**Kick-off: greeting robot for restaurants and hotels**

A restaurant and hotel group wants a robot that welcomes guests at the door and leads them to their table. It looks like a waitress in a long dress, speaks, shows information on a screen and has a face with lit eyes. It carries no food. The group will run the robots itself and pay for every repair. We expect to build 150 a year, as a middle-priced product.

What it must do:

- Stand between 1.4 and 1.7 m tall, so that guests meet it at about eye level.
- Lead guests at 0.5 m/s or more, and turn on the spot in an aisle 800 mm wide.
- Cross door sills of 10 mm on dry, hard floors.
- Stay put on a 1:12 ramp with the power off, yet let staff wheel it away by hand when they choose to.
- Work a 10-hour day on one charge and be full again within 10 hours overnight. The group's chargers and spares are for 24 V, so this robot is 24 V too.
- Weigh no more than 45 kg, so that two people can lift it into a van.

Guests will touch it. It must take a short tug of 150 N at the hands and a short knock of 100 N on the head without damage. Staff must be able to stop it with one press from behind, and a 150 N press must not rock it. It must notice feet, bags and steps down in its path and stop before it reaches them.

It works indoors, among spilled drinks and daily wiping.

One technician with hand tools must be able to change the battery, a drive wheel or any electronic unit on site, without taking the figure off its base.

Processes, materials and suppliers are open.

# The design

**What the brief comes down to**

I plan on 38 kg. Adding up the pieces gives about 40 kg, so I use 40 kg for loads on the floor. A 1:12 ramp then pulls with 40 × 9.81 × sin 4.8° = 33 N. The worst bending at the foot of the figure comes from the knock on the head: 100 N × (1,434 − 189) mm = 125 N m. The tug at the hands, 749 mm up, gives 84 N m there.

**Decisions**

1. **Wheels in the middle, castors at the corners.** Two driven wheels stand on the centre line of a rounded-square base. With its safety edges the base sweeps a circle of 630 mm. Moving the axle 170 mm towards one end would leave more room for the battery, but the far corners would then sweep over 900 mm, too much for the aisle. Four castors set the body's height and hold it upright, so the driven wheels are free to be sprung.

2. **Sprung drives.** Rigid wheels between four castors would hang in the air over a dip. Each drive therefore slides on two 12 mm rods, with 12 mm of droop and 10 mm of rise. Two springs of 2.1 N/mm, squeezed by 16 mm, press down with 67 N. With the drive's own 32 N, each tyre carries 99 N. The tyre stands 37 mm outboard of the rods, a moment of 3.7 N m. At full rise it carries 141 N, or 5.2 N m, or 2.6 N m on each of its two 57 mm long ball bushings; their moment rating is to be confirmed.

3. **Gearing for walking pace.** A 60 W motor gives 0.191 N m at 3,000 rpm. At 36:1 and 80% efficiency that is 5.5 N m at the wheel, and 83 rpm on a 150 mm wheel is 0.65 m/s. A 50:1 gearhead would give 0.47 m/s, below the target. The ramp needs 33 N × 0.075 m / 2 = 1.2 N m a wheel. The gearhead's shaft is rated for 450 N radially, against 141 N at full rise. Power-off brakes of 0.06 N m hold 2 × 0.06 × 36 / 0.075 = 58 N at the tyres. A key switch lifts them for wheeling by hand.

4. **An all-round view through a slot.** The lidar sits inside the base and looks out between cover and skirt, 152 to 178 mm up. A sensor on the front alone would be blind when the robot backs to its post. The scan plane, 167 mm up, limits the wheels: a 170 mm wheel would stand in it. Only four slim posts cross the slot, and the wiring crosses in the shadow of one of them. The knock puts 100 N × 1,304 mm / (2 × 136 mm) = 480 N on each post.

5. **Feet, bags and steps.** Four time-of-flight sensors look down through the same slot, two ahead and two behind. Their view meets the floor about 165 mm beyond the safety edge. I estimate 125 mm to stop from full speed. The foam edges stand 15 mm proud ahead and behind, enough only for a stop from 0.15 m/s, so the robot slows to that near anything it has found.

6. **Keeping it upright.** Battery, gearmotors and driver lie below 130 mm. Anti-tip rollers stand 233 mm ahead of and behind the axle, 4 mm off the floor. The stop button faces up and back on the upper back. A 150 N press makes 51 N × 1.18 m − 141 N × 0.28 m = 21 N m about the front castors; lifting the rear pair takes about 92 N × 0.348 m = 32 N m. A button facing straight back would turn the whole press into a push at that height.

7. **A steel mast carries the figure.** Load-bearing shells would save the mast, but a hatch almost 400 mm tall opens the back of the skirt. A 30 × 30 × 1.5 mm tube sees 125 N m / 1,465 mm³ = 85 MPa, well within the 235 MPa of its mild steel. A welded yoke above it carries arms, torso and head.

8. **Fixed arms, joined at the hands.** There is nothing to carry. Moving shoulders would add drives for the operator to repair, and pinch points for guests.

9. **Skins for 150 a year.** Injection moulds for shells this large would not pay back. Skirt, torso, head and base cover are formed from ABS sheet, with 3 mm walls. The arms are closed hollow shapes, so they are rotomoulded in PVC. Small sculpted pieces are printed, filled and painted.

10. **A hanging skirt.** ABS grows more than steel: 719 mm × 68 × 10⁻⁶ × 20 K is 1 mm. The skirt hangs from the waist, its lugs float 2 mm over the deck, and pins in slots keep the hem centred.

11. **Power.** A 24 V, 12 Ah pack holds 288 Wh, which at an estimated 25 W is 11.5 hours. At 2 A it needs at least 6 hours to fill. The main fuse sits on the pack, so the rest of the plus wiring lies behind it.

12. **Repairs from outside.** Each base cover half draws off level once four side screws are out. The pack then lifts over a low lip and comes out backward. Six screws free the hatch; computer, router and amplifier share a tray that passes through it. A drive wheel slides off its keyed shaft and out sideways, as base plate and safety edge are open beside it. Through a closed bay it would have to drop, with the base raised about 135 mm, which takes a jack or a second person.

**Making**

- Laser-cut steel: 5 mm base plate, 3 mm upper deck, brackets and bridges, bent and welded where needed, powder-coated.
- Laser-cut aluminium: lidar deck in matt black, lidar riser, electronics tray, sensor brackets.
- Machined: 6061 wheel carriers and spring caps; free-cutting steel posts and roller axles; hardened guide rods.
- Formed: ABS shells; smoked acrylic visor.
- Printed ABS: lugs, splices, rails, hatch, collar, neck, sleeves, ears, wheel hoods.
- Bought: gearmotors, wheels, castors, bushings, battery, driver, lidar, computer, tablet, sensors, switches.

**Assembly**

1. Weld the base plate with its bridges, brackets and battery tray; weld mast and yoke; bond the skirt.
2. Fit castors, rollers and safety edges. Stand the drives on the plate, drop the rods through the bushings, then add springs, shims and caps.
3. Fit lower posts, motor driver, brake resistor and boards.
4. Fit the lidar deck, upper posts, hoods and wheels, then the upper deck with mast and floor sensors.
5. Lower the skirt over the mast; pass the electronics tray through the hatch opening.
6. Fit yoke, torso, stop button, tablet, arms, sleeves, collar and head.
7. Close the hatch; fit the battery, then the base covers.

**Check against the brief**

The changes asked for below are still missing from the model that follows and must be made before its release.

- Height 1.4 to 1.7 m: met, 1,552 mm.
- Speed 0.5 m/s: met, 0.65 m/s at rated motor speed.
- Turning in 800 mm: met as modelled, 630 mm swept; to be checked again for the wider, round base asked for below.
- Sill of 10 mm: to be tested. The front castors need 106 N × 0.93 = 98 N, and the tyres pass 118 N at a friction of 0.6. The driven wheels themselves need a friction of 0.58 to climb from rest, so the margin is thin and a wet floor removes it; a tyre with more grip must be chosen.
- Ramp 1:12, power off: met, 58 N against 33 N. Wheeling by hand: met with the power on, by the key switch; missed with the power off, the pack flat or the stop button pressed, as the brakes stay closed. They need a hand release that closes when let go; room for it between the motors has to be checked, and so has the drag of the brake resistor, which then lies across the driver's supply.
- 10 hours' work: to be tested; it rests on the 25 W estimate. A new pack allows 288 Wh / 10 h = 28.8 W. The units' ratings add up to 20.6 W and the lifted brakes take 6 W, before drives, sound, eyes and losses. A full power budget, with the pack's ageing, must settle its size.
- Charging within 10 hours: met if the charger gives 29.4 V and 2 A, six to eight hours estimated.
- 24 V: met for the robot. Whether the group's chargers give the 29.4 V and 2 A that this pack needs is still to be asked; the charging time rests on it.
- Mass 45 kg: met, 38 to 40 kg.
- Tug and knock: to be tested. The mast's tube has ample strength, but the printed head ring and the joints are unproven. The mast's 4 mm foot and the 3 mm deck under it bear the same 125 N m and have yet to be worked out.
- Press on the stop button: met, 21 N m against 32 N m. One press from behind stops it: met as designed, the latching button drops both drive relays.
- Stopping before feet, bags and steps: to be tested ahead and behind. Missed beside the flanks: they have only 3 mm of safety edge, none beside the wheels, and no floor sensor, so a turning corner finds a low bag by touch. The base, safety edge included, must become round about the middle of its axle, so that it turns within its own outline. Beside the wheels the cover's rim is 30 mm off the floor and 49 mm outside the tyre; whether a toe can reach the tyre there is to be tested.
- Spills and wiping: to be tested. The lidar deck roofs the boards, but the motors are not sealed and need splash guards.
- Repairs on site: met for the battery. Met for a drive wheel: its side of the base is levered up by about 20 mm, past the 12 mm of droop, and set on two 40 mm blocks, one on either side of the opening. That takes 392 N × 153 mm / 393 mm = 153 N near the plate's edge and about 12 N more for the far tyre, or 55 N on a bar with a leverage of three. Bar and blocks are to come with the robot, but aren't in the model yet. To be tested for the electronic units: the brake resistor sits about 250 mm in under the lidar deck, and the front floor sensors are hard to reach inside the skirt. Both must get fixings within reach of a hand tool.
- Middle price: not costed; parts and repairs must be priced before release.

The main trade-off is the narrow base under a tall figure. I estimate that a steady pull of about 110 N at the hands, or 57 N at the head, tips it over; sideways, 80 N and 42 N are enough. The tug and the knock must stay short. The base must get wider support and ballast, and the figure less height where aisle, sill or the 45 kg forbid more of these, until it stands even when they last. At 45 kg and 1.4 m tall, with the head at 1,434 − 152 = 1,282 mm, this still takes 100 N × 1,282 mm / 441 N = 290 mm from the middle to the tipping edge all round; aisle, sill and mass have to be checked with it.

design.py (build123d, millimetres) builds the pieces and their assembly, and ends with product, the parts list, where each made piece names the folder of its shop programs. Its other words: bodies: what moves as one, the first standing still; joins: how the copies of a body hold; joints: a tree, each at 0 in the pose drawn; stops: copies that meet at the end of a range; rolls: how it runs on the floor; springs: their two ends; cables: drawn only; order: each copy with the way it comes from, and how far; show: about six seconds of the product at work; along: threaded on before the wire is fixed; yearly: how many are made in a year; spec: the ratings, loads, sizes and flows of such a product; drives: what moves each axis. Part 1 of 4:

FILE: design.py
"""Greeting waitress robot: a two-wheeled lidar base under a sculpted dress, with clasped arms and heart eyes."""

import functools
import math

from build123d import *


# ---------------------------------------------------------------- the skin
WALL = 3
BOND = 0.1  # glue line; where a liner spans a seam, the formed shells are skimmed inside to their wall
SEAM = 0.5  # gap round covers

# Plan of the base: tangent arcs (radius, sweep) from the front round to the back; as deep as it is wide
END_R, END_SWEEP, CORNER_R, CORNER_SWEEP, SIDE_R = 640, 13, 150, 67, 765
PLAN_ARCS = ((END_R, END_SWEEP), (CORNER_R, CORNER_SWEEP), (SIDE_R, 2 * (90 - END_SWEEP - CORNER_SWEEP)), (CORNER_R, CORNER_SWEEP))
CORNER_X = (END_R - CORNER_R) * math.sin(math.radians(END_SWEEP))
CORNER_Y = (SIDE_R - CORNER_R) * math.cos(math.radians(END_SWEEP + CORNER_SWEEP))
PLAN_FRONT = CORNER_Y + END_R - (END_R - CORNER_R) * math.cos(math.radians(END_SWEEP))
PLAN_SIDE = CORNER_X + SIDE_R - (SIDE_R - CORNER_R) * math.sin(math.radians(END_SWEEP + CORNER_SWEEP))
COVER_Z, SLOT_Z, HEM_Z = 30, 152, 178  # the lidar looks out between the last two
COVER_DRAFT, COVER_EDGE = 2, 8
COVER_LEDGE, LEDGE_X = 28, 235  # beside the wheels the ledge runs straight, close to their hoods
DOCK_LAND = 5  # depth of the flat at its back
EDGE_PROUD, EDGE_LEAD = 3, 12  # the dark rubber edge under the cover stands out all round but beside the wheels, and further ahead and behind
EDGE_LIP, EDGE_GRIP, EDGE_LIP_END = 3, 3.5, 145  # its upper lip ends at this y, short of the cover's brackets

# Upright shells as rows: height, half width, depth to the front, depth to the back, fullness (2 is an ellipse)
# The skirt has a second fullness for its flanks, where its halves need draft
SKIRT_ROWS = ((150, 268, 266, 266, 3.2, 2.5), (250, 260, 252, 252, 3, 2.5), (355, 248, 232, 232, 2.8, 2.5), (496, 225, 201, 201, 2.55, 2.5), (587, 203, 177, 177, 2.45, 2.45),
              (676, 174, 149, 149, 2.35, 2.35), (785, 134, 113, 113, 2.3, 2.3), (860, 110, 92, 92, 2.3, 2.3), (950, 83, 68, 68, 2.3, 2.3))
SKIRT_TOP = 922
TORSO_ROWS = ((948, 97, 80, 79, 2.3), (975, 101, 86, 80, 2.3), (1020, 117, 102, 84, 2.35), (1060, 126, 117, 87, 2.4),
              (1100, 130, 127, 90, 2.5), (1135, 130, 129, 91, 2.6), (1165, 130, 120, 90, 2.7), (1190, 129, 102, 85, 2.7), (1212, 124, 81, 75, 2.6),
              (1229, 111, 68, 66, 2.5), (1243, 88, 58, 58, 2.3), (1256, 69, 50, 50, 2.1), (1272, 50, 41, 41, 2))
BELT_ROWS = ((890, 101, 84, 84, 2.3), (943, 101, 84, 83, 2.3))
BELT_Z, TORSO_TOP = 905, 1256
THROAT_LAND = 64  # where the flat on the chest runs out
BACK_LAND = 87  # flat between the shoulder blades
COLLAR_ROWS = ((1232, 100, 68, 68, 2.3), (1246, 86, 61, 61, 2.25), (1260, 76, 57, 57, 2.1), (1278, 81, 63, 60, 2), (1304, 98, 78, 70, 2), (1350, 118, 96, 84, 2))
COLLAR_FOOT, COLLAR_RIM, COLLAR_SLANT = 1249, 1303, 21  # the rim's height is that at the sides; it rises to the back
COLLAR_VEE = (1262, 28)  # bottom and slope of the opening at the throat
COLLAR_EDGE = 0.9
NECK_D = 66

# Sleeves: the outline seen from the front as (reach from the sleeve's axis, height), turned round and flattened
SLEEVE_X, SLEEVE_HEM, SLEEVE_DEPTH = 135, 1098, 57
SLEEVE_LINE = ((71, SLEEVE_HEM), (74, 1148), (66, 1195), (43, 1222), (0, 1229))

# Arms as rows: x, y, z of the middle, half width, half thickness
ARM_X, ARM_TOP, ARM_EDGE, ARM_SECTION = 165, 1151, 6, (32, 34)
LEFT_ARM_ROWS = ((ARM_X, 0, 1170, *ARM_SECTION), (ARM_X, 0, 1090, *ARM_SECTION), (162, -4, 1000, 36, 37), (161, -16, 918, 38, 37), (152, -48, 876, 37, 35),
                 (116, -100, 836, 31, 29), (82, -133, 798, 28, 23), (61, -154, 763, 30, 19), (41, -168, 727, 37, 16), (21, -176, 693, 38, 14),
                 (10, -178, 673, 24, 10), (6, -178, 665, 6, 4))
RIGHT_ARM_ROWS = ((-ARM_X, 0, 1170, *ARM_SECTION), (-ARM_X, 0, 1090, *ARM_SECTION), (-162, -4, 1000, 35, 37), (-159, -16, 918, 38, 37), (-149, -50, 877, 38, 35),
                  (-106, -108, 845, 33, 30), (-61, -148, 810, 32, 24), (-25, -174, 779, 41, 19), (10, -191, 749, 46, 17), (37, -199, 724, 40, 14),
                  (52, -201, 709, 24, 10), (57, -201, 704, 6, 4))

HEAD_R, HEAD_Z = 118, 1434
HEAD_CHIN, HEAD_SIDE, NECK_HOLE, EAR_HOLE = 110, 114, 74, 48  # the ball is trimmed flat and opened at the neck and under the ears
VISOR_BOTTOM, VISOR_GAP = 72, 0.3  # below the middle of the head; gap round it
VISOR_ARCS = ((125, 40), (76, 50), (16, 60), (70, 20))
VISOR_SCREW = (101, 16)  # in each of its corners: x, and height above the middle of the head
EAR_D, EAR_RING_X, EAR_TIP_X, EAR_CAP_D = 72, 128, 144, 66
HEART_X, HEART_TIP, HEART_LOBE, HEART_LOBE_X, HEART_LOBE_Z, HEART_FLANK = 29, -35, 16, 11, 7, 90  # from the middle of the head
HEART_Y = -93

TABLET = (170, 98, 9)
TABLET_SCREEN = (133, 75)
TABLET_TILT, TABLET_SEAT = 41, (0, -102, 1182)  # lean from upright; middle of the flat on the chest
SONAR_Z, SONAR_D = 402, 25

# Scarf as rows like the arms'
SCARF_BAND_ROWS = ((9, -72, 1274, 6, 7), (24, -52, 1286, 11, 11), (42, -26, 1299, 14, 12), (46, 6, 1306, 14, 12), (29, 34, 1308, 12, 10), (0, 42, 1308, 11, 9),
                   (-31, 35, 1308, 15, 11), (-53, 5, 1305, 22, 14), (-48, -27, 1297, 21, 13), (-26, -52, 1285, 13, 11), (-9, -72, 1274, 6, 7))
SCARF_KNOT = ((0, -79, 1266), (24, 17, 19))
SCARF_LONG_ROWS = ((-5, -81, 1260, 9, 5), (-8, -99, 1235, 13, 4), (-15, -126, 1201, 21, 3), (-18, -152, 1167, 23, 3), (-11, -163, 1142, 14, 3), (-3, -165, 1120, 2, 2))
SCARF_SHORT_ROWS = ((11, -81, 1260, 6, 5), (14, -99, 1235, 8, 4), (18, -123, 1204, 11, 3), (21, -145, 1176, 14, 3), (28, -157, 1159, 6, 2))

HATCH_Z, HATCH_ARCS = 460, ((2000, 3), (30, 91), (1970, 10), (25, 75))


def corners(x, y, centre=(0, 0)):
    """Four places at plus and minus x and y."""
    return [(centre[0] + a * x, centre[1] + b * y) for b in (-1, 1) for a in (1, -1)]


def circle_of(diameter, count, start=0):
    return [(diameter / 2 * math.cos(t), diameter / 2 * math.sin(t)) for t in (math.radians(start + 360 * k / count) for k in range(count))]


def hat(crown, height, feet, thickness):
    """The middle line of a hat section with legs at 45 degrees that stands on z = 0; crown and feet are half widths, height is that of its underside."""
    heel, low, high = crown + height, thickness / 2, height + thickness / 2
    return (-feet, low), (-heel, low), (-crown, high), (crown, high), (heel, low), (feet, low)


CLEAR = {3: 3.4, 4: 4.5, 5: 5.5, 6: 6.6, 8: 9}  # clearance holes, ISO 273
COARSE = {3: 0.5, 4: 0.7, 5: 0.8, 6: 1, 8: 1.25}  # pitches, ISO 261
SINK = {3: 6.8, 4: 9.2}  # countersinks for ISO 10642 heads
CLINCH_HOLE = {3: 4.2, 4: 5.4}
PILOT = {2.9: 2.3, 4.2: 3.4}  # for tapping screws
STRIP_CORNER = 3
THICK, THIN = 4, 2  # steel plate and sheet

# Chassis
PLATE_Z, PLATE_T, PLATE_INSET = 21, 5, 4
PLATE_TOP = PLATE_Z + PLATE_T
PLATE_EDGE = 0.4  # chamfer round the outline, openings and threads of its underside, where a hand lifts the robot or changes a wheel
DECK_T = 3
LIDAR_DECK_Z, LIDAR_DECK_INSET = 127, 20
UPPER_DECK_Z, UPPER_DECK_INSET = 182, 18
LIDAR_DECK_TOP, UPPER_DECK_TOP = LIDAR_DECK_Z + DECK_T, UPPER_DECK_Z + DECK_T
POST_X, POST_Y, POST_AF, POST_STUD, POST_THREAD = 122, 68, 13, 13, 15
PLATE_BAYS = (178, 154), (108, 90)  # x of the bottom, and width; they are open at the side, where a wheel is drawn off its shaft and out
DECK_BAY = (176, 132)
HOOD_X, HOOD_HALF, HOOD_TOP, HOOD_FIN, HOOD_GAP = 174, 70, 164, 246, 2  # the gap is that to the cover's ledge
HOOD_FOOT, HOOD_SCREW = (36, 18, 3), (192, 80)
KERB, KERB_HALF = (6, 10), 110
TRUNK_HOLE, GROMMET_D = (140, 99), 32  # behind a post as the lidar sees it
AIR_GRILLES, AIR_D, AIR_SLOT, AIR_PITCH = corners(195, 60), 56, 7, 10
DECK_WINDOW, DECK_WINDOW_Y = (176, 94), 142  # they lighten the upper deck outside its posts; the front one lets a driver reach the lidar's riser
LUG_TURN, LUG_WIDTH, LUG_INSETS, LUG_JAW, LUG_PLAY = 48, 40, (14, 32), 5, 0.5  # cover lugs, in the corners of the plan
BRACKET_TURN, BRACKET_T, BRACKET_WIDTH, BRACKET_FOOT, BRACKET_H, BRACKET_SCREW = 9.5, 3, 20, 28, 44, 34  # cover brackets, ahead of and behind each wheel

# Castors, as far out as they can swivel inside the cover. The front pair carries 106 N and climbs a 12 mm sill with 114 N; the tyres pass 118 N at a friction of 0.6.
CASTOR_X, CASTOR_Y, CASTOR_H, CASTOR_TRAIL, CASTOR_WHEEL, WELL_D = 153, 174, 100, 22, (75, 24), 122
CASTOR_PLATE, CASTOR_HOLES = (70, 46, 2.5), corners(28, 16)
BRIDGE_T, BRIDGE_WIDTH = THICK, CASTOR_PLATE[1]
BRIDGE_HALF, BRIDGE_TOP = WELL_D / 2 + BRIDGE_T, CASTOR_H - PLATE_TOP + BRIDGE_T / 2
BRIDGE_LINE = ((-BRIDGE_HALF, 0), (-BRIDGE_HALF, BRIDGE_TOP), (BRIDGE_HALF, BRIDGE_TOP), (BRIDGE_HALF, 0))

# Anti-tip rollers, ahead and behind: they run 4 mm over the floor, catch a lean of 3 degrees, and lead the castors up a sill
ROLLER_Y, ROLLER, ROLLER_SLOT = 233, (50, 20), (21, 53)
AXLE_D, AXLE_L, AXLE_FLATS, AXLE_SCREW = 10, 56, 6, 19  # flats: across
ROLLER_Z = PLATE_TOP + AXLE_FLATS / 2

# Drives; their pieces lie along their own z, which points outward
WHEEL_R, TRACK, TYRE_WIDTH, RIM_D = 75, 400, 40, 116
RATIO, MOTOR_RPM, MOTOR_TORQUE, EFFICIENCY = 36, 3000, 0.191, 0.8
DROOP, RISE = 12, 10  # of the suspension; a 12 mm sill under one pair of castors takes 7 of the droop
CARRIER_X, CARRIER_T, CARRIER_WEB, CARRIER_EDGE = 149, 28, 10, 0.4
FRAME, FRAME_PLAY, WING, WING_H, WING_ROOT = 80, 1, 90, 28, 5.5
CHANNEL = CARRIER_T - CARRIER_WEB  # the gearhead sits this deep between the wings
GEARHEAD_X = CARRIER_X + CHANNEL
GEARHEAD_L, MOTOR_FLANGE, MOTOR_D, MOTOR_L, ENCODER_D, BRAKE_L, ENCODER_L = 42, 8, 72, 52, 56, 20, 20
GEARHEAD_HOLES, GEARHEAD_PILOT = circle_of(94, 4, 45), 36  # 80 mm gearhead frame
SHAFT_D, SHAFT_L, SHAFT_THREAD = 15, 35, 12
KEY, KEY_L, KEY_FROM, KEY_DEPTH, KEYWAY = 5, 25, 8, 3, 2.3  # DIN 6885
RIM_X, RIM_WALL, RIM_WEB = TRACK / 2 - TYRE_WIDTH / 2, 4, 5
HUB_D, HUB_SEAT, RIM_WINDOWS, RIM_WINDOW_D = 30, 28, circle_of(72, 6), 22
WIDE_WASHER = (15, 5.3, 1)  # ISO 7093, M5
ROD_X, ROD_Y, ROD_D, ROD_STUD, ROD_FLATS = CARRIER_X + CARRIER_T / 2, 68, 12, 35, (6, 6)  # flats: across, long
SPIGOT_D, SPIGOT_L, SPIGOT_PLAY, SPIGOT_FLOAT = 9, PLATE_T - 0.5, 0.05, 0.5  # the front rod of each pair is located, the rear one floats until it is tightened
BUSH_D, BUSH_L, BUSH_FLANGE, BUSH_SCREWS, BUSH_SINK = 21, 57, (27, 42, 6), (-16, 16), (7.5, 4.1)  # LMH12LUU, with an oval flange
BUSH_SEAT, BUSH_THREAD = BUSH_D + 0.01, 10  # the middle of H7
SPRING_Z, BUSH_Z = WHEEL_R, WHEEL_R - WING_H - BUSH_FLANGE[2]
BUFFER_D, BUFFER_T = 21, BUSH_Z - DROOP - PLATE_TOP
ROD_TOP = BUSH_Z + BUSH_L + RISE + BUFFER_T
CAP_D, CAP_T, CAP_SLEEVE, CAP_L = 28, 3, 21.8, LIDAR_DECK_Z - ROD_TOP
SHIM = (30, 22, 2)  # DIN 988; 1 to 3 mm of shims set the tyre's load, by 4 N a millimetre
# Springs of 2.1 N/mm: a tyre carries 99 N on the level, and sheds load as the body leans, so that the righting moment rises with the lean
SPRING_OUTER, SPRING_WIRE, SPRING_COILS, SPRING_FITTED, SPRING_FREE = 27, 2, 5, LIDAR_DECK_Z - CAP_T - SHIM[2] - SPRING_Z, 63

# Battery, driver, brake resistor and boards on the base plate
BATTERY, BATTERY_AT, BATTERY_PLAY = (70, 136, 76), (-47, 114), 1  # four by seven 18650 cells
FUSE_HOLDER, FUSE_X, FUSE_Z = (36, 20, 28), -40, 88  # on the pack's rear face
PAD, PAD_GAP = (50, 120, 4), 3
BATTERY_Z, BATTERY_BACK = PLATE_TOP + THIN + PAD_GAP, BATTERY_AT[1] + BATTERY[1] / 2
TRAY_HALF, TRAY_WIDTH, TRAY_LIPS = BATTERY[1] / 2 + BATTERY_PLAY + THIN / 2, 58, (30, 14)  # the pack is lifted over the low lip and drawn out backward
TRAY_LINE = ((-TRAY_HALF, TRAY_LIPS[0]), (-TRAY_HALF, THIN / 2), (TRAY_HALF, THIN / 2), (TRAY_HALF, TRAY_LIPS[1]))
BATTERY_EDGE, STRAP_WIDTH, STRAP_T, STRAP_SLOT = 4, 25, 1.5, (8, 34)
DRIVER, DRIVER_Y, DRIVER_HOLES = (140, 66, 32), -82, corners(64, 24)
SHUNT, SHUNT_BODY, SHUNT_FOOT, SHUNT_LUG, SHUNT_HOLES = (47.5, 65, 24), 27, 3.5, 7, corners(18.5, 17.5)  # 100 W resistor in an aluminium case
BOARD_T, BOARD_CORNER, BOARD_HOLE, STANDOFF_L = 1.6, 3, 3.2, 16
BOARD_Z = PLATE_Z + STANDOFF_L
POWER_BOARD, POWER_AT, POWER_HOLES = (90, 160), (40, 128), [*corners(38, 71), (0, 14)]
POWER_PLUGS = {"battery": (6, 62), "switch": (24, 62), "dock": (-12, 62), "socket": (-26, 62), "freewheel": (-32, 36), "brake": (-36, 22), "driver": (30, -24),
               "control": (-16, -70), "trunk": (18, -70), "motor brakes": (-26, -12), "frame": (10, 42)}
FRAME_SCREW, FRAME_TAG = (98, 92), (8, 12, 0.8)  # the frame lead's ring terminal: width, reach from the screw, thickness
CONTROL_BOARD, CONTROL_AT, CONTROL_HOLES = (100, 70), (0, -170), corners(45, 30)
CONTROL_PLUGS = {"power": (-20, 28), "driver": (14, 28), "rear edge": (32, 28), "trunk": (8, -28), "front edge": (-24, -28)}

# Lidar
LIDAR_Y, LIDAR_Z, LIDAR_D, LIDAR_BASE_H, LIDAR_HEAD_H, LIDAR_HOLES = -140, 140, 76, 17, 20, corners(20, 20)
RISER_LINE, RISER_WIDTH, RISER_HOLES = hat(40, LIDAR_Z - THIN - LIDAR_DECK_TOP, 66, THIN), 70, corners(58, 24)

# Floor sensors: two look ahead and two behind, down through the lidar's slot. Their fans cover the base's whole width 165 mm beyond the safety edge,
# and find what lies 15 mm over or under the floor: a foot, a bag, a step. A stop from full speed takes 125 mm.
FLOOR_AT, FLOOR_TILT, FLOOR_LENS, FLOOR_LEG, FLOOR_FOOT, FLOOR_WIDTH = (110, 186), 40, 28, 44, 34, 32
FLOOR_HOLES, FLOOR_NOTCH = [(24, -8), (24, 8)], (60, 220)  # notch: width, and how far out it begins

# Rear panel, on the flat of the base cover: x, and height above its rim
SWITCH_AT, SOCKET_AT, FREEWHEEL_AT = ((x, 44) for x in (-48, 0, 48))
SWITCH_D, SOCKET_D, PANEL_PLAY = 20, 16, 0.25
PANEL_CLIPS = [(8, 208), (48, 208)]  # under the lidar deck: they keep the panel's leads high, and away from the castors' wells
STRIP, STRIP_HEIGHTS, STRIP_SCREWS = (90, 12, 3), (70, 88), (-34, 34)

# Mast, yoke and tray
TUBE, TUBE_WALL, TUBE_CORNER, VENT_D = 30, 1.5, 3, 16
FOOT, FOOT_HOLES = 100, corners(36, 36)
MAST_Z, MAST_TOP, MAST_FLANGE_T = UPPER_DECK_TOP + THICK, 900, 6
WAIST_Z = MAST_TOP + MAST_FLANGE_T
MAST_FLANGE, YOKE_FOOT, YOKE_HOLES, WAIST_HOLES = (120, 70), 70, corners(26, 26), corners(49, 22)
WAIST_FLOOR, WAIST_CABLE, WAIST_CABLE_D = 5, (0, 52), 24
CROSSBAR_Z, CROSSBAR_HALF = 1172, 188
SHOULDER_X, SHOULDER_WIDTH, SHOULDER_END = 158, 36, 1103
ARM_SCREWS, ARM_NUT_D, ARM_NUT_FLANGE = (1112, 1136), 7, 1  # heights of the rivet nuts in front of and behind each arm
SLEEVE_SCREWS = (ARM_X - 25, ARM_X + 3)
SLEEVE_PLAY = 0.8  # a sleeve seats on its bosses behind the crossbar, and its rib stands this far off the front
NECK_TUBE, NECK_TUBE_TOP, NECK_SCREWS, NECK_PLAY = 20, 1364, (1343, 1356), 0.6
CHEST_WIDTH, CHEST_HOLES, CHEST_FLANGE = 76, corners(26, 9, (0, -3)), (-22, 27)
BACK_WIDTH, BACK_T, BACK_HOLES, BACK_WEB_Z = 76, 3, [(x, 1120) for x in (-29, 29)], 1096
# The stop button faces up from a pod on the upper back: pressing it loads the castors, and 150 N on it lift none of them
STOP_Y, STOP_Z, STOP_TILT, STOP_D, STOP_L, STOP_TERMINALS = 122, 1160, 20, 22, 40, 30
POD_WIDTH, POD_Z, POD_FLANGE, POD_EDGE, POD_CABLE_D = 44, 1100, (74, 40, 5), 6, 10
STOP_KEY, STOP_KEY_AT = 3, (0, 11.4)  # its lug against turning, in the notch of IEC 60947-5-1
PANEL_Z, PANEL_HALF, PANEL_SCREWS = (490, 828), (98, 67), (557, 700, 812)  # the electronics tray, on the back of the mast; it tapers to pass the hatch
PANEL_FACE = TUBE / 2 + THIN
COMPUTER, COMPUTER_Z, COMPUTER_HOLES = (160, 110, 44), 625, corners(73, 40)  # its sockets are on top, with 62 mm free for their plugs
SMALL_BOX, SMALL_BOX_HOLES = (84, 50, 22), [(-36, 0), (36, 0)]  # router, amplifier and junction box share one size of case
JUNCTION_Z, TOP_BOX_X, TOP_BOX_Z = 520, 40, 784  # router and amplifier stand upright, with their sockets to the sides
WAIST_BOX_Z = 1000
FAN, FAN_HOLES, GUARD_T = (80, 25), corners(35.75, 35.75), 1.6  # 80 mm fan, holes 71.5 apart
RADAR, RADAR_X, RADAR_Z, RADAR_SCREWS = (24, 64, 12), 56, 710, (-26, 26)
CLIP_HEIGHTS, CLIP_EYE_Y, NECK_CLIP_Z = (320, 370, 840), 28, 1236

# Fittings in the shells
COVER_SPLICE_Z, COVER_SPLICE = 42, (36, 48)
HEM_LUG, HEM_LUG_TOP, HEM_PIN_X, HEM_PIN_Y = 60, 240, 236, 203
HEM_FLOAT, HEM_SLOT = 2, (12, 6)  # the skirt hangs from its waist; its lugs float over the deck, and their slots point at the mast
SPLICE_Z, SPLICE_WIDTH, SPLICE_T = 580, 44, 5  # where the lower and the upper splice meet
RAIL_HEIGHTS, RAIL_H, RAIL_HALF, RAIL_T, SIDE_RAIL = (HATCH_Z - 14, 835), 32, (96, 60), 7, (38, 44)
RAIL_SCREWS = ([(80, 471), (-80, 471)], [(42, 843), (-42, 843)], [(111, 620)], [(-111, 620)])  # x and z; lower, upper, left and right rail
# The speakers lie along the skirt's wall, 6 mm behind grilles that are 45% open: the air before each cone resonates above 4 kHz, clear of speech
SPEAKER, SPEAKER_D, SPEAKER_L, SPEAKER_X, SPEAKER_Z, SPEAKER_DEPTH, SPEAKER_HOLES = 66, 58, 26, 35, 400, 10, corners(26.5, 26.5)
GRILLE, GRILLE_D = [(0, 0), *(place for ring in range(1, 5) for place in circle_of(13 * ring, 6 * ring))], 5
VENTS, VENT_HOLE_D, VENTS_Z = [(0, 0), *circle_of(22, 6), *circle_of(44, 12), *circle_of(66, 18)], 7, 620
DUCT, DUCT_DEPTH = 84, 20
TORSO_SPLICE_Z, TORSO_SPLICE = 1000, (40, 44)
HOLDER, HOLDER_JAW, HOLDER_LIP = (100, 4), 44, 2
PLUG_X, PLUG_PLACES, PLUG_HOLE = -95, (17, -19), 9  # the two plugs in the tablet's side pass through the chest
RING_WIDTH, RING_T, RING_FOOT, EAR_SCREWS, EAR_BOSS = 28, 7, 20, (-9, 9), 28
RING_FLAT = HEAD_Z - HEAD_CHIN + 3
NECK_TOP, NECK_PILOT, NECK_SLOT, NECK_SLOT_Y = RING_FLAT - 2, 12, (24, 10), 21
NECK_PAD, NECK_PAD_GAP = (59, 44, 10), 8  # foam ring: outside, bore, thickness; and what it is squeezed to
HEAD_SCREW_TURNS, HEAD_SCREW_Y = (90, -40, 220), 7
EYE_BOARD, EYE_BOARD_AT, EYE_HOLES = (130, 72), (0, -78, HEAD_Z - 3), corners(59, 30)
MASK_LAP, MASK_Y, MASK_EDGE = 5, -38, 0.7
EYE_PLUGS = {"trunk": (0, 30), "left": (48, -28), "right": (-48, -28)}
MIC_D, MIC_L, MIC_SQUEEZE = 10, 6, 0.6


# ---------------------------------------------------------------- sculpted bodies and outlines
ON_BASE = (Align.CENTER, Align.CENTER, Align.MIN)
FAR = 700


def smooth(rows, count):
    """Rows at even steps, on curves that pass through the given ones without overshooting."""
    steps = [math.dist(a, b) for a, b in zip(rows, rows[1:])]
    rates = [[(v - u) / h for u, v in zip(a, b)] for a, b, h in zip(rows, rows[1:], steps)]
    slopes = [rates[0], *([2 * p * q / (p + q) if p * q > 0 else 0 for p, q in zip(a, b)] for a, b in zip(rates, rates[1:])), rates[-1]]
    out = []
    for i in range(count):
        s, k = i * sum(steps) / (count - 1), 0
        while k < len(steps) - 1 and s > steps[k]:
            s, k = s - steps[k], k + 1
        t, h = s / steps[k], steps[k]
        out.append([(1 + 2 * t) * (1 - t) ** 2 * a + t * (1 - t) ** 2 * h * p + t * t * (3 - 2 * t) * b + t * t * (t - 1) * h * q
                    for a, b, p, q in zip(rows[k], rows[k + 1], slopes[k], slopes[k + 1])])
    return out


def closed_curve(points):
    """A spline round a ring of points, as even at its start as anywhere else."""
    start = (8 * (points[1] - points[-1]) - (points[2] - points[-2])) / 12
    return Wire([Edge.make_spline([*points, points[0]], tangents=[start, start], parameters=list(range(len(points) + 1)), scale=False)])


def skin(rings, inset, creases=0):
    """A solid lofted through closed rings of points, each point set in by inset, square to the surface; straight between its first rings, the creases."""
    wires, n = [], len(rings[0])
    for k, ring in enumerate(rings):
        before, after = rings[max(k - 1, 0)], rings[min(k + 1, len(rings) - 1)]
        rounds = [ring[(i + 1) % n] - ring[i - 1] for i in range(n)]
        moves = [way.cross(b - a).normalized() * inset for way, a, b in zip(rounds, before, after)]
        if 0 < k <= creases:  # mitred
            pairs = [(way.cross(p - a).normalized(), way.cross(b - p).normalized()) for way, a, p, b in zip(rounds, before, ring, after)]
            moves = [(u + v) * (inset / (1 + u.dot(v))) for u, v in pairs]
        if k <= creases or k == len(rings) - 1:  # these rings stay flat
            axis = (ring[n // 4] - ring[0]).cross(ring[n // 2] - ring[0]).normalized()
            mean = sum(m.dot(axis) for m in moves) / n
            moves = [m + axis * (mean - m.dot(axis)) for m in moves]
        wires.append(closed_curve([p - m for p, m in zip(ring, moves)]))
    if not creases:
        return Solid.make_loft(wires)
    bands = [Shell.make_loft(pair, ruled=True) for pair in zip(wires, wires[1:creases + 1])] + [Shell.make_loft(wires[creases:])]
    return Solid(Shell([Face(wires[0]), *(band.face() for band in bands), Face(wires[-1])])).fix()


def ring_at(row, n=28):
    """Points round one row of an upright shell."""
    z, half_width, front, back, fullness = row[:5]
    points = []
    for i in range(n):
        c, s = math.cos(math.tau * (i + 0.5) / n), math.sin(math.tau * (i + 0.5) / n)
        exponent = fullness + (row[-1] - fullness) * c ** 4
        r = (abs(c) ** exponent + abs(s) ** exponent) ** (-1 / exponent)
        points.append(Vector(half_width * r * c, (back if s > 0 else front) * r * s, z))
    return points[6:] + points[:6]


@functools.cache
def upright(rows, inset=0, count=18):
    return skin([ring_at(row) for row in smooth(rows, count)], inset)


@functools.cache
def limb(rows, inset=0, count=48, facing=(0, 1, 0), n=16):
    """Ellipses lofted along a bent middle line, each square to it."""
    rows = smooth(rows, count)
    line = [Vector(*row[:3]) for row in rows]
    ways = [line[min(k + 1, count - 1)] - line[max(k - 1, 0)] for k in range(count)]
    planes = [Plane(p, x_dir=way.cross(Vector(facing)), z_dir=way) for p, way in zip(line, ways)]
    turns = [math.tau * (i + 2) / n for i in range(n)]
    return skin([[plane.from_local_coords((row[3] * math.cos(t), row[4] * math.sin(t), 0)) for t in turns] for plane, row in zip(planes, rows)], inset)


def between(x=(-FAR, FAR), y=(-FAR, FAR), z=(0, 3 * FAR)):
    """The room between three pairs of planes."""
    return Solid.make_box(x[1] - x[0], y[1] - y[0], z[1] - z[0], Plane((x[0], y[0], z[0])))


def arc_outline(bottom, arcs, grow=0):
    """A symmetric face: tangent arcs (radius, sweep) run from its lowest point up the right side, and one more closes the top."""
    with BuildSketch() as outline:
        with BuildLine():
            point, way = Vector(0, bottom - grow), Vector(1, 0)
            for radius, sweep_angle in arcs:
                arc = JernArc(point, way, radius + grow, sweep_angle)
                point, way = arc @ 1, arc % 1
            TangentArc(point, (-point.X, point.Y), tangent=way)
            mirror([e for e in edges() if e.center().X > 1], about=Plane.YZ)
        make_face()
    return outline.sketch


def base_plan(inset=0):
    return arc_outline(-PLAN_FRONT, PLAN_ARCS, -inset)


def prism_y(face, y0, y1):
    """A face drawn as seen from the front, pushed from y0 to y1."""
    return Solid.extrude((Plane.XZ.offset(-y0) * face).face(), (0, y1 - y0, 0))


def visor_outline(grow=0):
    return arc_outline(HEAD_Z - VISOR_BOTTOM, VISOR_ARCS, grow)


def hatch_outline(grow=0):
    return arc_outline(HATCH_Z, HATCH_ARCS, grow)


def heart(grow=0):
    """One heart about its own middle line: two lobes and two flanks that meet in the tip."""
    lobe, tip = Vector(HEART_LOBE_X, HEART_LOBE_Z), Vector(0, HEART_TIP)
    reach, span = HEART_FLANK - HEART_LOBE, (lobe - tip).length
    along = (HEART_FLANK ** 2 - reach ** 2 + span ** 2) / (2 * span)
    way = (lobe - tip) / span
    centre = tip + way * along + way.rotate(Axis.Z, 90) * math.sqrt(HEART_FLANK ** 2 - along ** 2)
    blend = centre + (lobe - centre) * (HEART_FLANK / reach)
    with BuildSketch() as shape:
        with BuildLine():
            flank = RadiusArc(tip, blend, -HEART_FLANK)
            TangentArc(blend, (0, HEART_LOBE_Z + math.sqrt(HEART_LOBE ** 2 - HEART_LOBE_X ** 2)), tangent=flank % 1)
            mirror(about=Plane.YZ)
        make_face()
        fillet([v for v in shape.vertices() if abs(v.X) < 0.01], 3)
        if grow:
            offset(amount=grow)
    return shape.sketch


def ball(radius):
    """A sphere about the middle of the head, with its poles at the ears."""
    return Pos(0, 0, HEAD_Z) * Rot(0, 90, 0) * Solid.make_sphere(radius)


CHEST = Plane(TABLET_SEAT, x_dir=(1, 0, 0), z_dir=(0, -math.cos(math.radians(TABLET_TILT)), math.sin(math.radians(TABLET_TILT))))


@functools.cache
def torso_body(inset=0):
    """Chest and waistband, with the flats for tablet and stop button."""
    with BuildPart() as body:
        add(skin([ring_at(row) for row in (*BELT_ROWS, *smooth(TORSO_ROWS, 32))], inset, creases=len(BELT_ROWS)))
        add(between(y=(BACK_LAND - inset, FAR)), mode=Mode.SUBTRACT)
        add(split(between(y=(-FAR, inset - THROAT_LAND)), CHEST.offset(-inset), mode=Mode.PRIVATE), mode=Mode.SUBTRACT)
    return body.part


DOCK = Plane((0, PLAN_FRONT - DOCK_LAND, COVER_Z), x_dir=(-1, 0, 0), z_dir=(0, math.cos(math.radians(COVER_DRAFT)), math.sin(math.radians(COVER_DRAFT))))


def cover_body(inset=0, below=0):
    """The base cover as a solid, run on by below under its rim."""
    with BuildPart() as body:
        with BuildSketch(Plane.XY.offset(COVER_Z - below)):
            add(base_plan(inset - below * math.tan(math.radians(COVER_DRAFT))))
        extrude(amount=SLOT_Z - inset - COVER_Z + below, taper=COVER_DRAFT)
        fillet(body.edges().group_by(Axis.Z)[-1], COVER_EDGE - inset)
        split(bisect_by=DOCK.offset(-inset), keep=Keep.BOTTOM)
    return body.part


def sleeve_body(inset=0):
    """The left sleeve as a solid."""
    (hem_r, hem_z), *_, (_, top_z) = SLEEVE_LINE
    widest = max(r for r, z in SLEEVE_LINE)
    with BuildPart() as body:
        with BuildSketch(Plane.XZ):
            with BuildLine():
                line = Spline(*SLEEVE_LINE, tangents=((0.1, 1), (-1, 0)))
                Polyline(line @ 1, (0, hem_z), line @ 0)
            make_face()
        revolve(axis=Axis.Z)
    size = ((widest - inset) / widest, (SLEEVE_DEPTH - inset) / widest, 1 - 2 * inset / (top_z - hem_z))
    turned = body.part.rotate(Axis.Z, 180)
    return Pos(SLEEVE_X, 0, 0) * turned.transform_geometry(Matrix([[size[0], 0, 0, 0], [0, size[1], 0, 0], [0, 0, size[2], (1 - size[2]) * (hem_z + top_z) / 2]]))


def land_on(body, start, way):
    """The plane that touches body where a ray from start leaves it; its normal points outward."""
    point, normal = max(body.find_intersection_points(Axis(start, way)), key=lambda hit: hit[0].dot(Vector(way)))
    return Plane(point, z_dir=normal)


def peg(plane, d, z0, z1):
    """A cylinder on a plane's normal, from z0 to z1."""
    return Solid.make_cylinder(d / 2, z1 - z0, plane.offset(z0))


def countersunk(plane, d, head, depth):
    """The hole for a countersunk screw, sunk from a plane."""
    sink = (head - d) / 2
    return peg(plane, d, -depth, 0) + Solid.make_cone(d / 2, head / 2 + 1, sink + 1, plane.offset(-sink))


def turned(*profile):
    """A solid of revolution about z from its (radius, z) corners."""
    return Solid.revolve(Face(Wire.make_polygon([(r, 0, z) for r, z in profile])), 360, Axis.Z)


def strip(line, thickness):
    """The side view of a strip that is bent at the corners of its middle line, with an inside radius of one thickness."""
    points = [Vector(p) for p in line]
    lefts = [(b - a).normalized().rotate(Axis.Z, 90) for a, b in zip(points, points[1:])]
    mitres = [lefts[0], *((a + b) / (1 + a.dot(b)) for a, b in zip(lefts, lefts[1:])), lefts[-1]]
    sides = {side: [p + m * side * thickness / 2 for p, m in zip(points, mitres)] for side in (1, -1)}
    with BuildSketch() as view:
        with BuildLine():
            Polyline(*sides[-1], *sides[1][::-1], close=True)
        make_face()
        for k, (a, b) in enumerate(zip(lefts, lefts[1:]), 1):
            for side, corners in sides.items():
                fillet(view.vertices().sort_by_distance(corners[k])[0], thickness if side * a.cross(b).Z > 0 else 2 * thickness)
    return view.sketch


def bent(line, thickness, width):
    """A bent strip with rounded ends: line lies in x and z, the width along y."""
    with BuildPart() as part:
        with BuildSketch(Plane.XZ):
            add(strip(line, thickness))
        extrude(amount=width / 2, both=True)
        ends = [Vector(x, y, z) for x, z in (line[0], line[-1]) for y in (-width / 2, width / 2)]
        fillet([min(part.edges(), key=lambda e: (e.center() - end).length) for end in ends], STRIP_CORNER)
    return part.part


def drilled(holes, z0, z1):
    """Cylinders along z for a list of (diameter, places)."""
    return [Solid.make_cylinder(d / 2, z1 - z0, Plane((x, y, z0))) for d, places in holes for x, y in places]


# ---------------------------------------------------------------- chassis
def shifted(places, x=0, y=0):
    return [(a + x, b + y) for a, b in places]


POSTS, CASTORS, RODS = corners(POST_X, POST_Y), corners(CASTOR_X, CASTOR_Y), corners(ROD_X, ROD_Y)
LUG_PLACES = [Location((x, y, LIDAR_DECK_TOP), math.degrees(math.atan2(y * math.tan(math.radians(LUG_TURN)) / CORNER_Y, x / CORNER_X))) for x, y in corners(CORNER_X, CORNER_Y)]
BRACKET_PLACES = [Rot(0, 0, half) * Pos(PLAN_SIDE - SIDE_R, 0, PLATE_TOP) * Rot(0, 0, way * side * BRACKET_TURN) * Pos(SIDE_R, 0) for way in (-1, 1) for side, half in ((1, 0), (-1, 180))]
FLOOR_PLACES = [Location((x, y, UPPER_DECK_TOP), -math.copysign(90, y)) for x, y in corners(*FLOOR_AT)]
FLOOR_SCREWS = [tuple((place * Pos(*hole)).position)[:2] for place in FLOOR_PLACES for hole in FLOOR_HOLES]
STANDOFFS = shifted(POWER_HOLES, *POWER_AT) + shifted(CONTROL_HOLES, *CONTROL_AT)
HEM_PINS = [(HEM_PIN_X, 0), (-HEM_PIN_X, 0), (0, -HEM_PIN_Y), (0, HEM_PIN_Y)]
HOOD_SCREWS = corners(*HOOD_SCREW)
DECK_NUTS = shifted(RISER_HOLES, y=LIDAR_Y) + HOOD_SCREWS
ROLLERS, AXLE_SCREWS = [(0, -ROLLER_Y), (0, ROLLER_Y)], corners(AXLE_SCREW, ROLLER_Y)
BASE_TAPS, ROD_SEATS = [(4, [*SHUNT_HOLES, *shifted(DRIVER_HOLES, y=DRIVER_Y), *AXLE_SCREWS, FRAME_SCREW])], [(SPIGOT_D, RODS[:2])]
STANDOFF_SEATS = [(CLINCH_HOLE[3], STANDOFFS)]  # drilled H11, for M3 self-clinching standoffs
UPPER_DECK_TAPS = [(4, FLOOR_SCREWS)]
MAST_FLANGE_TAPS = [(6, YOKE_HOLES), (5, WAIST_HOLES)]


def plan_with_bays(inset, *bays):
    with BuildSketch() as plan:
        add(base_plan(inset))
        for bottom, width in bays:
            with GridLocations(bottom + FAR, 0, 2, 1):
                Rectangle(FAR - bottom, width, mode=Mode.SUBTRACT)
        fillet([v for v in plan.vertices() if any(abs(abs(v.Y) - width / 2) < 0.01 for _, width in bays)], 4)
    return plan.sketch


def plate_plan():
    """The base plate with its openings for wheels, castors, rollers and battery strap."""
    with BuildSketch() as plan:
        add(plan_with_bays(PLATE_INSET, *PLATE_BAYS))
        with Locations(*CASTORS):
            Circle(WELL_D / 2, mode=Mode.SUBTRACT)
        with Locations(*ROLLERS):
            RectangleRounded(*ROLLER_SLOT, 2, mode=Mode.SUBTRACT)
        with Locations(BATTERY_AT), GridLocations(BATTERY[0] + STRAP_SLOT[0], 0, 2, 1):
            SlotOverall(STRAP_SLOT[1], STRAP_SLOT[0], rotation=90, mode=Mode.SUBTRACT)
    return plan.sketch


def make_base_plate():
    with BuildPart() as plate:
        with BuildSketch():
            add(plate_plan())
        extrude(amount=PLATE_T)
        add(drilled(BASE_TAPS, 0, PLATE_T), mode=Mode.SUBTRACT)
        chamfer(plate.faces().sort_by(Axis.Z)[0].edges(), PLATE_EDGE)
        add(drilled([(CLEAR[6], POSTS), *STANDOFF_SEATS, (SPIGOT_D + SPIGOT_FLOAT, RODS[2:]), *ROD_SEATS], 0, PLATE_T), mode=Mode.SUBTRACT)
    return plate.part


def make_lidar_deck():
    """It roofs boards and battery without an opening, and ties the tops of the guide rods."""
    with BuildPart() as deck:
        with BuildSketch():
            add(plan_with_bays(LIDAR_DECK_INSET, DECK_BAY))
        extrude(amount=DECK_T)
        add(drilled([(CLEAR[6], POSTS), (CLEAR[8], RODS), (GROMMET_D, [TRUNK_HOLE]), (CLINCH_HOLE[4], DECK_NUTS)], 0, DECK_T), mode=Mode.SUBTRACT)
    return deck.part


def make_drip_strip():
    """A kerb on the lidar deck's rear edge, under the cover's ledge: it leads what is spilt round the rear panel's terminals."""
    width, height = KERB
    with BuildPart() as kerb:
        with BuildSketch():
            add(base_plan(LIDAR_DECK_INSET))
            add(base_plan(LIDAR_DECK_INSET + width), mode=Mode.SUBTRACT)
            Rectangle(2 * KERB_HALF, PLAN_FRONT, align=(Align.CENTER, Align.MIN), mode=Mode.INTERSECT)
        extrude(amount=height)
    return kerb.part


def make_upper_deck():
    notch_width, notch_start = FLOOR_NOTCH
    rows = int(AIR_D / 2 / AIR_PITCH)
    with BuildPart() as deck:
        with BuildSketch():
            add(base_plan(UPPER_DECK_INSET))
            for v in range(-rows * AIR_PITCH, (rows + 1) * AIR_PITCH, AIR_PITCH):  # round grilles, too fine for a finger
                with Locations(*shifted(AIR_GRILLES, y=v)):
                    SlotOverall(round(2 * math.sqrt(AIR_D ** 2 / 4 - v * v)), AIR_SLOT, mode=Mode.SUBTRACT)
            with GridLocations(0, 2 * DECK_WINDOW_Y, 1, 2):
                RectangleRounded(*DECK_WINDOW, 30, mode=Mode.SUBTRACT)
            with Locations(*corners(FLOOR_AT[0], PLAN_FRONT)):
                RectangleRounded(notch_width, 2 * (PLAN_FRONT - notch_start), 10, mode=Mode.SUBTRACT)
        extrude(amount=DECK_T)
        add(drilled([(CLEAR[6], POSTS), (CLEAR[8], FOOT_HOLES), (GROMMET_D, [TRUNK_HOLE]), (5, HEM_PINS), *UPPER_DECK_TAPS], 0, DECK_T), mode=Mode.SUBTRACT)
    return deck.part


def blind_thread(plane, d, depth):
    """A tapped hole sunk from a plane: the thread, and the core hole beyond."""
    core = (d - COARSE[d]) / 2
    floor = -depth - 3 * COARSE[d]
    return plane * turned((0, 0), (d / 2, 0), (d / 2, -depth), (core, -depth), (core, floor), (0, floor - 0.6 * core))


def make_lower_post():
    length = LIDAR_DECK_Z - PLATE_TOP
    with BuildPart() as post:
        with BuildSketch():
            RegularPolygon(POST_AF / 2, 6, major_radius=False)
        extrude(amount=length)
        add([blind_thread(end, 6, POST_THREAD) for end in (Plane.XY.offset(length), Plane.XY.reverse())], mode=Mode.SUBTRACT)
    return post.part


def stud(d, length):
    """The profile of a threaded end that rises from z = 0, with its run-out groove and chamfer."""
    root, relief = d / 2 - 0.75 * COARSE[d], 2
    return (root, 0), (root, relief), (d / 2, relief), (d / 2, length - 0.8), (d / 2 - 0.8, length), (0, length)


def make_upper_post():
    """Its stud points up in its own coordinates."""
    length = UPPER_DECK_Z - LIDAR_DECK_TOP
    with BuildPart() as post:
        with BuildSketch():
            RegularPolygon(POST_AF / 2, 6, major_radius=False)
        extrude(amount=-length)
        add(turned((0, 0), *stud(6, POST_STUD)))
        add(blind_thread(Plane.XY.offset(-length).reverse(), 6, POST_THREAD), mode=Mode.SUBTRACT)
    return post.part


def make_castor_bridge():
    """Welded across a well of the base plate."""
    with BuildPart() as bridge:
        add(bent(BRIDGE_LINE, BRIDGE_T, BRIDGE_WIDTH))
        add(drilled([(5, CASTOR_HOLES)], 0, CASTOR_H), mode=Mode.SUBTRACT)
    return bridge.part


def make_roller_axle():
    """Its flat ends are screwed down on the base plate, across the roller's slot."""
    with BuildPart() as axle:
        Cylinder(AXLE_D / 2, AXLE_L)
        with BuildSketch(Plane.YZ):
            with GridLocations(AXLE_FLATS + AXLE_D, ROLLER[1] + AXLE_L, 2, 2):
                Rectangle(AXLE_D, AXLE_L)
        extrude(amount=AXLE_D, both=True, mode=Mode.SUBTRACT)
        with Locations(Plane.XZ), GridLocations(0, 2 * AXLE_SCREW, 1, 2):
            Hole(CLEAR[4] / 2)
    return axle.part

def make_wheel_hood():
    """Shuts the tyre off from the lidar's slot on every side. Its end walls run on under the cover's ledge, and the wheel comes off between them."""
    outer, top, sill = LEDGE_X - HOOD_GAP, HOOD_TOP - LIDAR_DECK_TOP, SLOT_Z - LIDAR_DECK_TOP
    fin = sill - WALL - HOOD_GAP
    with BuildPart() as hood:
        with BuildSketch(Plane.XZ):
            Polygon((HOOD_X, 0), (HOOD_FIN, 0), (HOOD_FIN, fin), (outer, fin), (outer, top), (HOOD_X, top), align=None)
        extrude(amount=HOOD_HALF, both=True)
        with Locations((HOOD_X, 0)):
            Box(HOOD_FOOT[0], 2 * (HOOD_HALF + HOOD_FOOT[1]), HOOD_FOOT[2], align=(Align.MIN, Align.CENTER, Align.MIN))
        with BuildSketch(Plane.XZ):
            Polygon((HOOD_X + THIN, 0), (HOOD_FIN, 0), (HOOD_FIN, sill), (outer - THIN, sill), (outer - top + sill, top - THIN), (HOOD_X + THIN, top - THIN), align=None)
        extrude(amount=HOOD_HALF - WALL, both=True, mode=Mode.SUBTRACT)
        add(drilled([(CLEAR[4], HOOD_SCREWS[::2])], 0, HOOD_FOOT[2]), mode=Mode.SUBTRACT)
    return hood.part


COVER_SIDE = Plane((0, 0, COVER_Z - PLATE_TOP), x_dir=(0, 1, 0), z_dir=(math.cos(math.radians(COVER_DRAFT)), 0, math.sin(math.radians(COVER_DRAFT))))  # as a bracket sees it
BRACKET_LAND = COVER_SIDE.shift_origin(COVER_SIDE.from_local_coords((0, BRACKET_SCREW + PLATE_TOP - COVER_Z)))
BRACKET_FACE = BRACKET_LAND.offset(-WALL - 2 * BOND)
BRACKET_TIP = COVER_SIDE.from_local_coords((0, BRACKET_H + PLATE_TOP - COVER_Z, -WALL - 2 * BOND - BRACKET_T / 2))
BRACKET_LINE = ((-BRACKET_FOOT, BRACKET_T / 2), (BRACKET_TIP.X + (BRACKET_TIP.Z - BRACKET_T / 2) * math.tan(math.radians(COVER_DRAFT)), BRACKET_T / 2), (BRACKET_TIP.X, BRACKET_TIP.Z))


def make_cover_bracket():
    """Welded to the base plate's edge, for a cover screw that goes in from the side; x runs outward from the plan."""
    with BuildPart() as bracket:
        add(bent(BRACKET_LINE, BRACKET_T, BRACKET_WIDTH))
        add(peg(BRACKET_FACE, 3, -BRACKET_T - 1, 1), mode=Mode.SUBTRACT)
    return bracket.part


FLOOR_UP = Vector(-math.sin(math.radians(FLOOR_TILT)), 0, math.cos(math.radians(FLOOR_TILT)))
FLOOR_LINE = ((FLOOR_LEG * FLOOR_UP.X, THIN / 2 + FLOOR_LEG * FLOOR_UP.Z), (0, THIN / 2), (FLOOR_FOOT, THIN / 2))
FLOOR_FACE = Plane(FLOOR_UP * FLOOR_LENS + (0, 0, THIN / 2), x_dir=(0, 1, 0), z_dir=FLOOR_UP.rotate(Axis.Y, -90)).offset(THIN / 2)
FLOOR_LANDS = [Plane(place * FLOOR_FACE.location) for place in FLOOR_PLACES]


def make_sensor_bracket():
    with BuildPart() as bracket:
        add(bent(FLOOR_LINE, THIN, FLOOR_WIDTH))
        add([peg(FLOOR_FACE, SOCKET_D + PANEL_PLAY, -THIN - 1, 1), *drilled([(CLEAR[4], FLOOR_HOLES)], 0, THIN)], mode=Mode.SUBTRACT)
    return bracket.part


def make_battery_tray():
    """Welded to the base plate; the pack stands between its lips."""
    with BuildPart() as tray:
        add(bent(TRAY_LINE, THIN, TRAY_WIDTH))
    return tray.part


def make_battery_pad():
    with BuildPart() as pad:
        with BuildSketch():
            RectangleRounded(*PAD[:2], 3)
        extrude(amount=PAD[2])
    return pad.part


def make_lidar_riser():
    with BuildPart() as riser:
        add(bent(RISER_LINE, THIN, RISER_WIDTH))
        add(drilled([(CLEAR[4], RISER_HOLES), (CLEAR[3], LIDAR_HOLES)], 0, LIDAR_Z), mode=Mode.SUBTRACT)
    return riser.part


def make_contact_strip():
    """One pole for the charging dock."""
    with BuildPart() as contact:
        with BuildSketch():
            SlotOverall(*STRIP[:2])
        extrude(amount=STRIP[2])
        add([countersunk(Plane((x, 0, STRIP[2])), CLEAR[3], SINK[3], STRIP[2]) for x in STRIP_SCREWS], mode=Mode.SUBTRACT)
    return contact.part


# ---------------------------------------------------------------- drives
def carrier_outline():
    with BuildSketch() as outline:
        RectangleRounded(FRAME, FRAME, 3)
        Rectangle(2 * WING, WING_H, align=(Align.CENTER, Align.MAX))
        fillet([v for v in outline.vertices() if abs(v.Y) < WING_H + 1 and abs(v.X) < WING - 1], WING_ROOT)
        fillet([v for v in outline.vertices() if abs(v.X) > WING - 1], 1)
    return outline.sketch


BUSH_SEATS = [(x, -WING_H, CARRIER_T / 2) for x in (-ROD_Y, ROD_Y)]
BUSH_THREADS = [(x + step, y, z) for x, y, z in BUSH_SEATS for step in BUSH_SCREWS]


def make_wheel_carrier():
    """Takes the gearhead in a channel between two wings. A ball bushing slips into each wing from below, and two screws hold its flange."""
    with BuildPart() as carrier:
        with BuildSketch():
            add(carrier_outline())
        extrude(amount=CARRIER_T)
        with BuildSketch():
            Rectangle(2 * WING, FRAME)
            with GridLocations(FRAME + FRAME_PLAY + WING, 0, 2, 1):
                Rectangle(WING, WING_H, align=(Align.CENTER, Align.MAX), mode=Mode.SUBTRACT)
        extrude(amount=CHANNEL, mode=Mode.SUBTRACT)
        add(drilled([(GEARHEAD_PILOT, [(0, 0)]), (5, GEARHEAD_HOLES)], CHANNEL, CARRIER_T), mode=Mode.SUBTRACT)
        with Locations(*(Plane(seat, z_dir=(0, -1, 0)) for seat in BUSH_SEATS)):
            Hole(BUSH_SEAT / 2, WING_H)
        add([blind_thread(Plane(place, z_dir=(0, -1, 0)), 4, BUSH_THREAD) for place in BUSH_THREADS], mode=Mode.SUBTRACT)
        mouths = [(0, 0, CHANNEL), *BUSH_SEATS]
        chamfer([e for e in carrier.edges().filter_by(GeomType.CIRCLE) if any((e.arc_center - mouth).length < 0.01 for mouth in mouths)], CARRIER_EDGE)
    return carrier.part


def tube_ring(outside, bore, length, edge=0.3):
    with BuildPart() as ring:
        Cylinder(outside / 2, length, align=ON_BASE)
        Cylinder(bore / 2, length, align=ON_BASE, mode=Mode.SUBTRACT)
        if edge:
            chamfer(ring.edges().filter_by(GeomType.CIRCLE).group_by(SortBy.RADIUS)[-1], edge)
    return ring.part


def make_guide_rod():
    """Its upper shoulder is at z = 0. The spigot at its foot stands in the base plate, the stud passes the lidar deck, and a spanner holds the flats at its tip."""
    r, spigot, length = ROD_D / 2, (SPIGOT_D - SPIGOT_PLAY) / 2, ROD_TOP - PLATE_TOP
    end, (across, flats) = -length - SPIGOT_L, ROD_FLATS
    with BuildPart() as rod:
        add(turned((0, end), (spigot - 0.5, end), (spigot, end + 0.5), (spigot, -length), (r - 0.3, -length), (r, 0.3 - length), (r, -0.5), (r - 0.5, 0), *stud(8, ROD_STUD)))
        add(blind_thread(Plane.XY.offset(end).reverse(), 5, POST_THREAD), mode=Mode.SUBTRACT)
        with Locations((0, 0, ROD_STUD - flats)), GridLocations(0, across + r, 1, 2):
            Box(ROD_D, r, flats, align=ON_BASE, mode=Mode.SUBTRACT)
    return rod.part


def make_spring_cap():
    """Screwed down onto the rod's shoulder: it seats the spring on its shims, and the lidar deck is clamped on it."""
    with BuildPart() as cap:
        with BuildSketch(Plane.XZ) as section:
            Polygon((4, 0), (CAP_D / 2, 0), (CAP_D / 2, CAP_T), (CAP_SLEEVE / 2, CAP_T), (CAP_SLEEVE / 2, CAP_L), (4, CAP_L), align=None)
            chamfer([v for v in section.vertices() if v.X > CAP_SLEEVE / 2 - 0.01 and abs(v.Y - CAP_T) > 0.01], 0.4)
        revolve(axis=Axis.Z)
    return cap.part


def make_spring():
    return tube_ring(SPRING_OUTER, SPRING_OUTER - 2 * SPRING_WIRE, SPRING_FITTED, 0)


def make_buffer():
    """Ends the carrier's travel, below and above."""
    return tube_ring(BUFFER_D, ROD_D + 0.5, BUFFER_T, 0)


# ---------------------------------------------------------------- mast and yoke
def square_tube(side, length):
    with BuildPart() as tube:
        with BuildSketch():
            RectangleRounded(side, side, TUBE_CORNER)
            RectangleRounded(side - 2 * TUBE_WALL, side - 2 * TUBE_WALL, TUBE_CORNER - TUBE_WALL, mode=Mode.SUBTRACT)
        extrude(amount=length)
    return tube.part


def flange(size, holes, thickness=THICK):
    with BuildPart() as plate:
        with BuildSketch():
            RectangleRounded(*size, 6)
        extrude(amount=thickness)
        add(drilled(holes, 0, thickness), mode=Mode.SUBTRACT)
    return plate.part


def wall_holes(holes):
    """Cylinders for a list of (plane on the outer face, diameter, depth)."""
    return [peg(plane, d, -depth, 1) for plane, d, depth in holes]


ONE_WALL = TUBE_WALL + 1
MAST_HOLES = [(Plane((0, TUBE / 2, z - MAST_Z), z_dir=(0, 1, 0)), PILOT[4.2], ONE_WALL) for z in PANEL_SCREWS]
CROSSBAR_HOLES = [(Plane((0, TUBE / 2, CROSSBAR_HALF + side * x), z_dir=(0, 1, 0)), PILOT[4.2], ONE_WALL) for side in (1, -1) for x in SLEEVE_SCREWS]
YOKE_Z, NECK_TUBE_Z = WAIST_Z + THICK, CROSSBAR_Z + TUBE / 2
YOKE_POST_HOLES = [(Plane((0, TUBE / 2, WAIST_BOX_Z + z - YOKE_Z), z_dir=(0, 1, 0)), PILOT[4.2], ONE_WALL) for z, _ in SMALL_BOX_HOLES]
NECK_TUBE_HOLES = [(Plane((0, NECK_TUBE / 2, z - NECK_TUBE_Z), z_dir=(0, 1, 0)), PILOT[4.2], ONE_WALL) for z in NECK_SCREWS]


def make_mast_foot():
    return flange((FOOT, FOOT), [(CLEAR[8], FOOT_HOLES), (VENT_D, [(0, 0)])])


def make_mast_flange():
    return flange(MAST_FLANGE, [*MAST_FLANGE_TAPS, (VENT_D, [(0, 0)])], MAST_FLANGE_T)


def make_yoke_foot():
    return flange((YOKE_FOOT, YOKE_FOOT), [(CLEAR[6], YOKE_HOLES), (VENT_D, [(0, 0)])])


def make_mast_tube():
    with BuildPart() as tube:
        add(square_tube(TUBE, MAST_TOP - MAST_Z))
        add(wall_holes(MAST_HOLES), mode=Mode.SUBTRACT)
    return tube.part


def make_yoke_post():
    with BuildPart() as tube:
        add(square_tube(TUBE, CROSSBAR_Z - TUBE / 2 - YOKE_Z))
        add(wall_holes(YOKE_POST_HOLES), mode=Mode.SUBTRACT)
    return tube.part


def make_crossbar():
    with BuildPart() as tube:
        add(square_tube(TUBE, 2 * CROSSBAR_HALF))
        add(wall_holes(CROSSBAR_HOLES), mode=Mode.SUBTRACT)
    return tube.part


def make_neck_tube():
    with BuildPart() as tube:
        add(square_tube(NECK_TUBE, NECK_TUBE_TOP - NECK_TUBE_Z))
        add(wall_holes(NECK_TUBE_HOLES), mode=Mode.SUBTRACT)
    return tube.part


SIDEWAYS = Rot(0, 0, 90)  # turns a bent strip so that its line lies in y and z
CHEST_END, CHEST_KNEE = ((p.Y, p.Z) for p in (CHEST.from_local_coords((0, s, -WALL - THIN / 2)) for s in CHEST_FLANGE))
CHEST_LINE = (CHEST_END, CHEST_KNEE, (-(TUBE + THIN) / 2, CHEST_KNEE[1]), (-(TUBE + THIN) / 2, CROSSBAR_Z - 8))
BACK_ROOT, BACK_TIP = (TUBE + BACK_T) / 2, BACK_LAND - WALL - BACK_T / 2
BACK_LINE = ((BACK_ROOT, BACK_WEB_Z - 32), (BACK_ROOT, BACK_WEB_Z), (BACK_TIP, BACK_WEB_Z), (BACK_TIP, BACK_WEB_Z + 36))
CHEST_SCREWS = [CHEST.shift_origin(CHEST.from_local_coords(place)) for place in CHEST_HOLES]
BACK_SCREWS = [Plane((x, BACK_LAND, z), z_dir=(0, 1, 0)) for x, z in BACK_HOLES]


def shell_bracket(line, thickness, width, screws):
    with BuildPart() as bracket:
        add(bent(line, thickness, width))
        add([SIDEWAYS.inverse() * peg(plane, CLINCH_HOLE[4], -WALL - thickness - 1, 0) for plane in screws], mode=Mode.SUBTRACT)
    return bracket.part


def make_chest_bracket():
    return shell_bracket(CHEST_LINE, THIN, CHEST_WIDTH, CHEST_SCREWS)


def make_back_bracket():
    return shell_bracket(BACK_LINE, BACK_T, BACK_WIDTH, BACK_SCREWS)


SHOULDER_HALF, SHOULDER_TOP = ARM_SECTION[1] + ARM_NUT_FLANGE + THICK / 2, CROSSBAR_Z - (TUBE + THICK) / 2
SHOULDER_LINE = ((-SHOULDER_HALF, SHOULDER_END), (-SHOULDER_HALF, SHOULDER_TOP), (SHOULDER_HALF, SHOULDER_TOP), (SHOULDER_HALF, SHOULDER_END))


def make_shoulder_fork():
    """Welded under the crossbar. Four screws hold the arm between its legs, in shear; the hollow arm gives to suit their span."""
    with BuildPart() as fork:
        add(bent(SHOULDER_LINE, THICK, SHOULDER_WIDTH))
        add([peg(Plane((0, SHOULDER_X - ARM_X, z), z_dir=(1, 0, 0)), CLEAR[5], -2 * SHOULDER_HALF, 2 * SHOULDER_HALF) for z in ARM_SCREWS], mode=Mode.SUBTRACT)
    return fork.part


PANEL_PLANE = Plane((0, TUBE / 2, 0), x_dir=(-1, 0, 0), z_dir=(0, 1, 0))  # seen from the back; its y is the height
PANEL_NUTS = shifted(COMPUTER_HOLES, y=COMPUTER_Z) + shifted(SMALL_BOX_HOLES, y=JUNCTION_Z) + corners(TOP_BOX_X, SMALL_BOX_HOLES[1][0], (0, TOP_BOX_Z))
PANEL_FIXINGS = [(0, z) for z in PANEL_SCREWS]
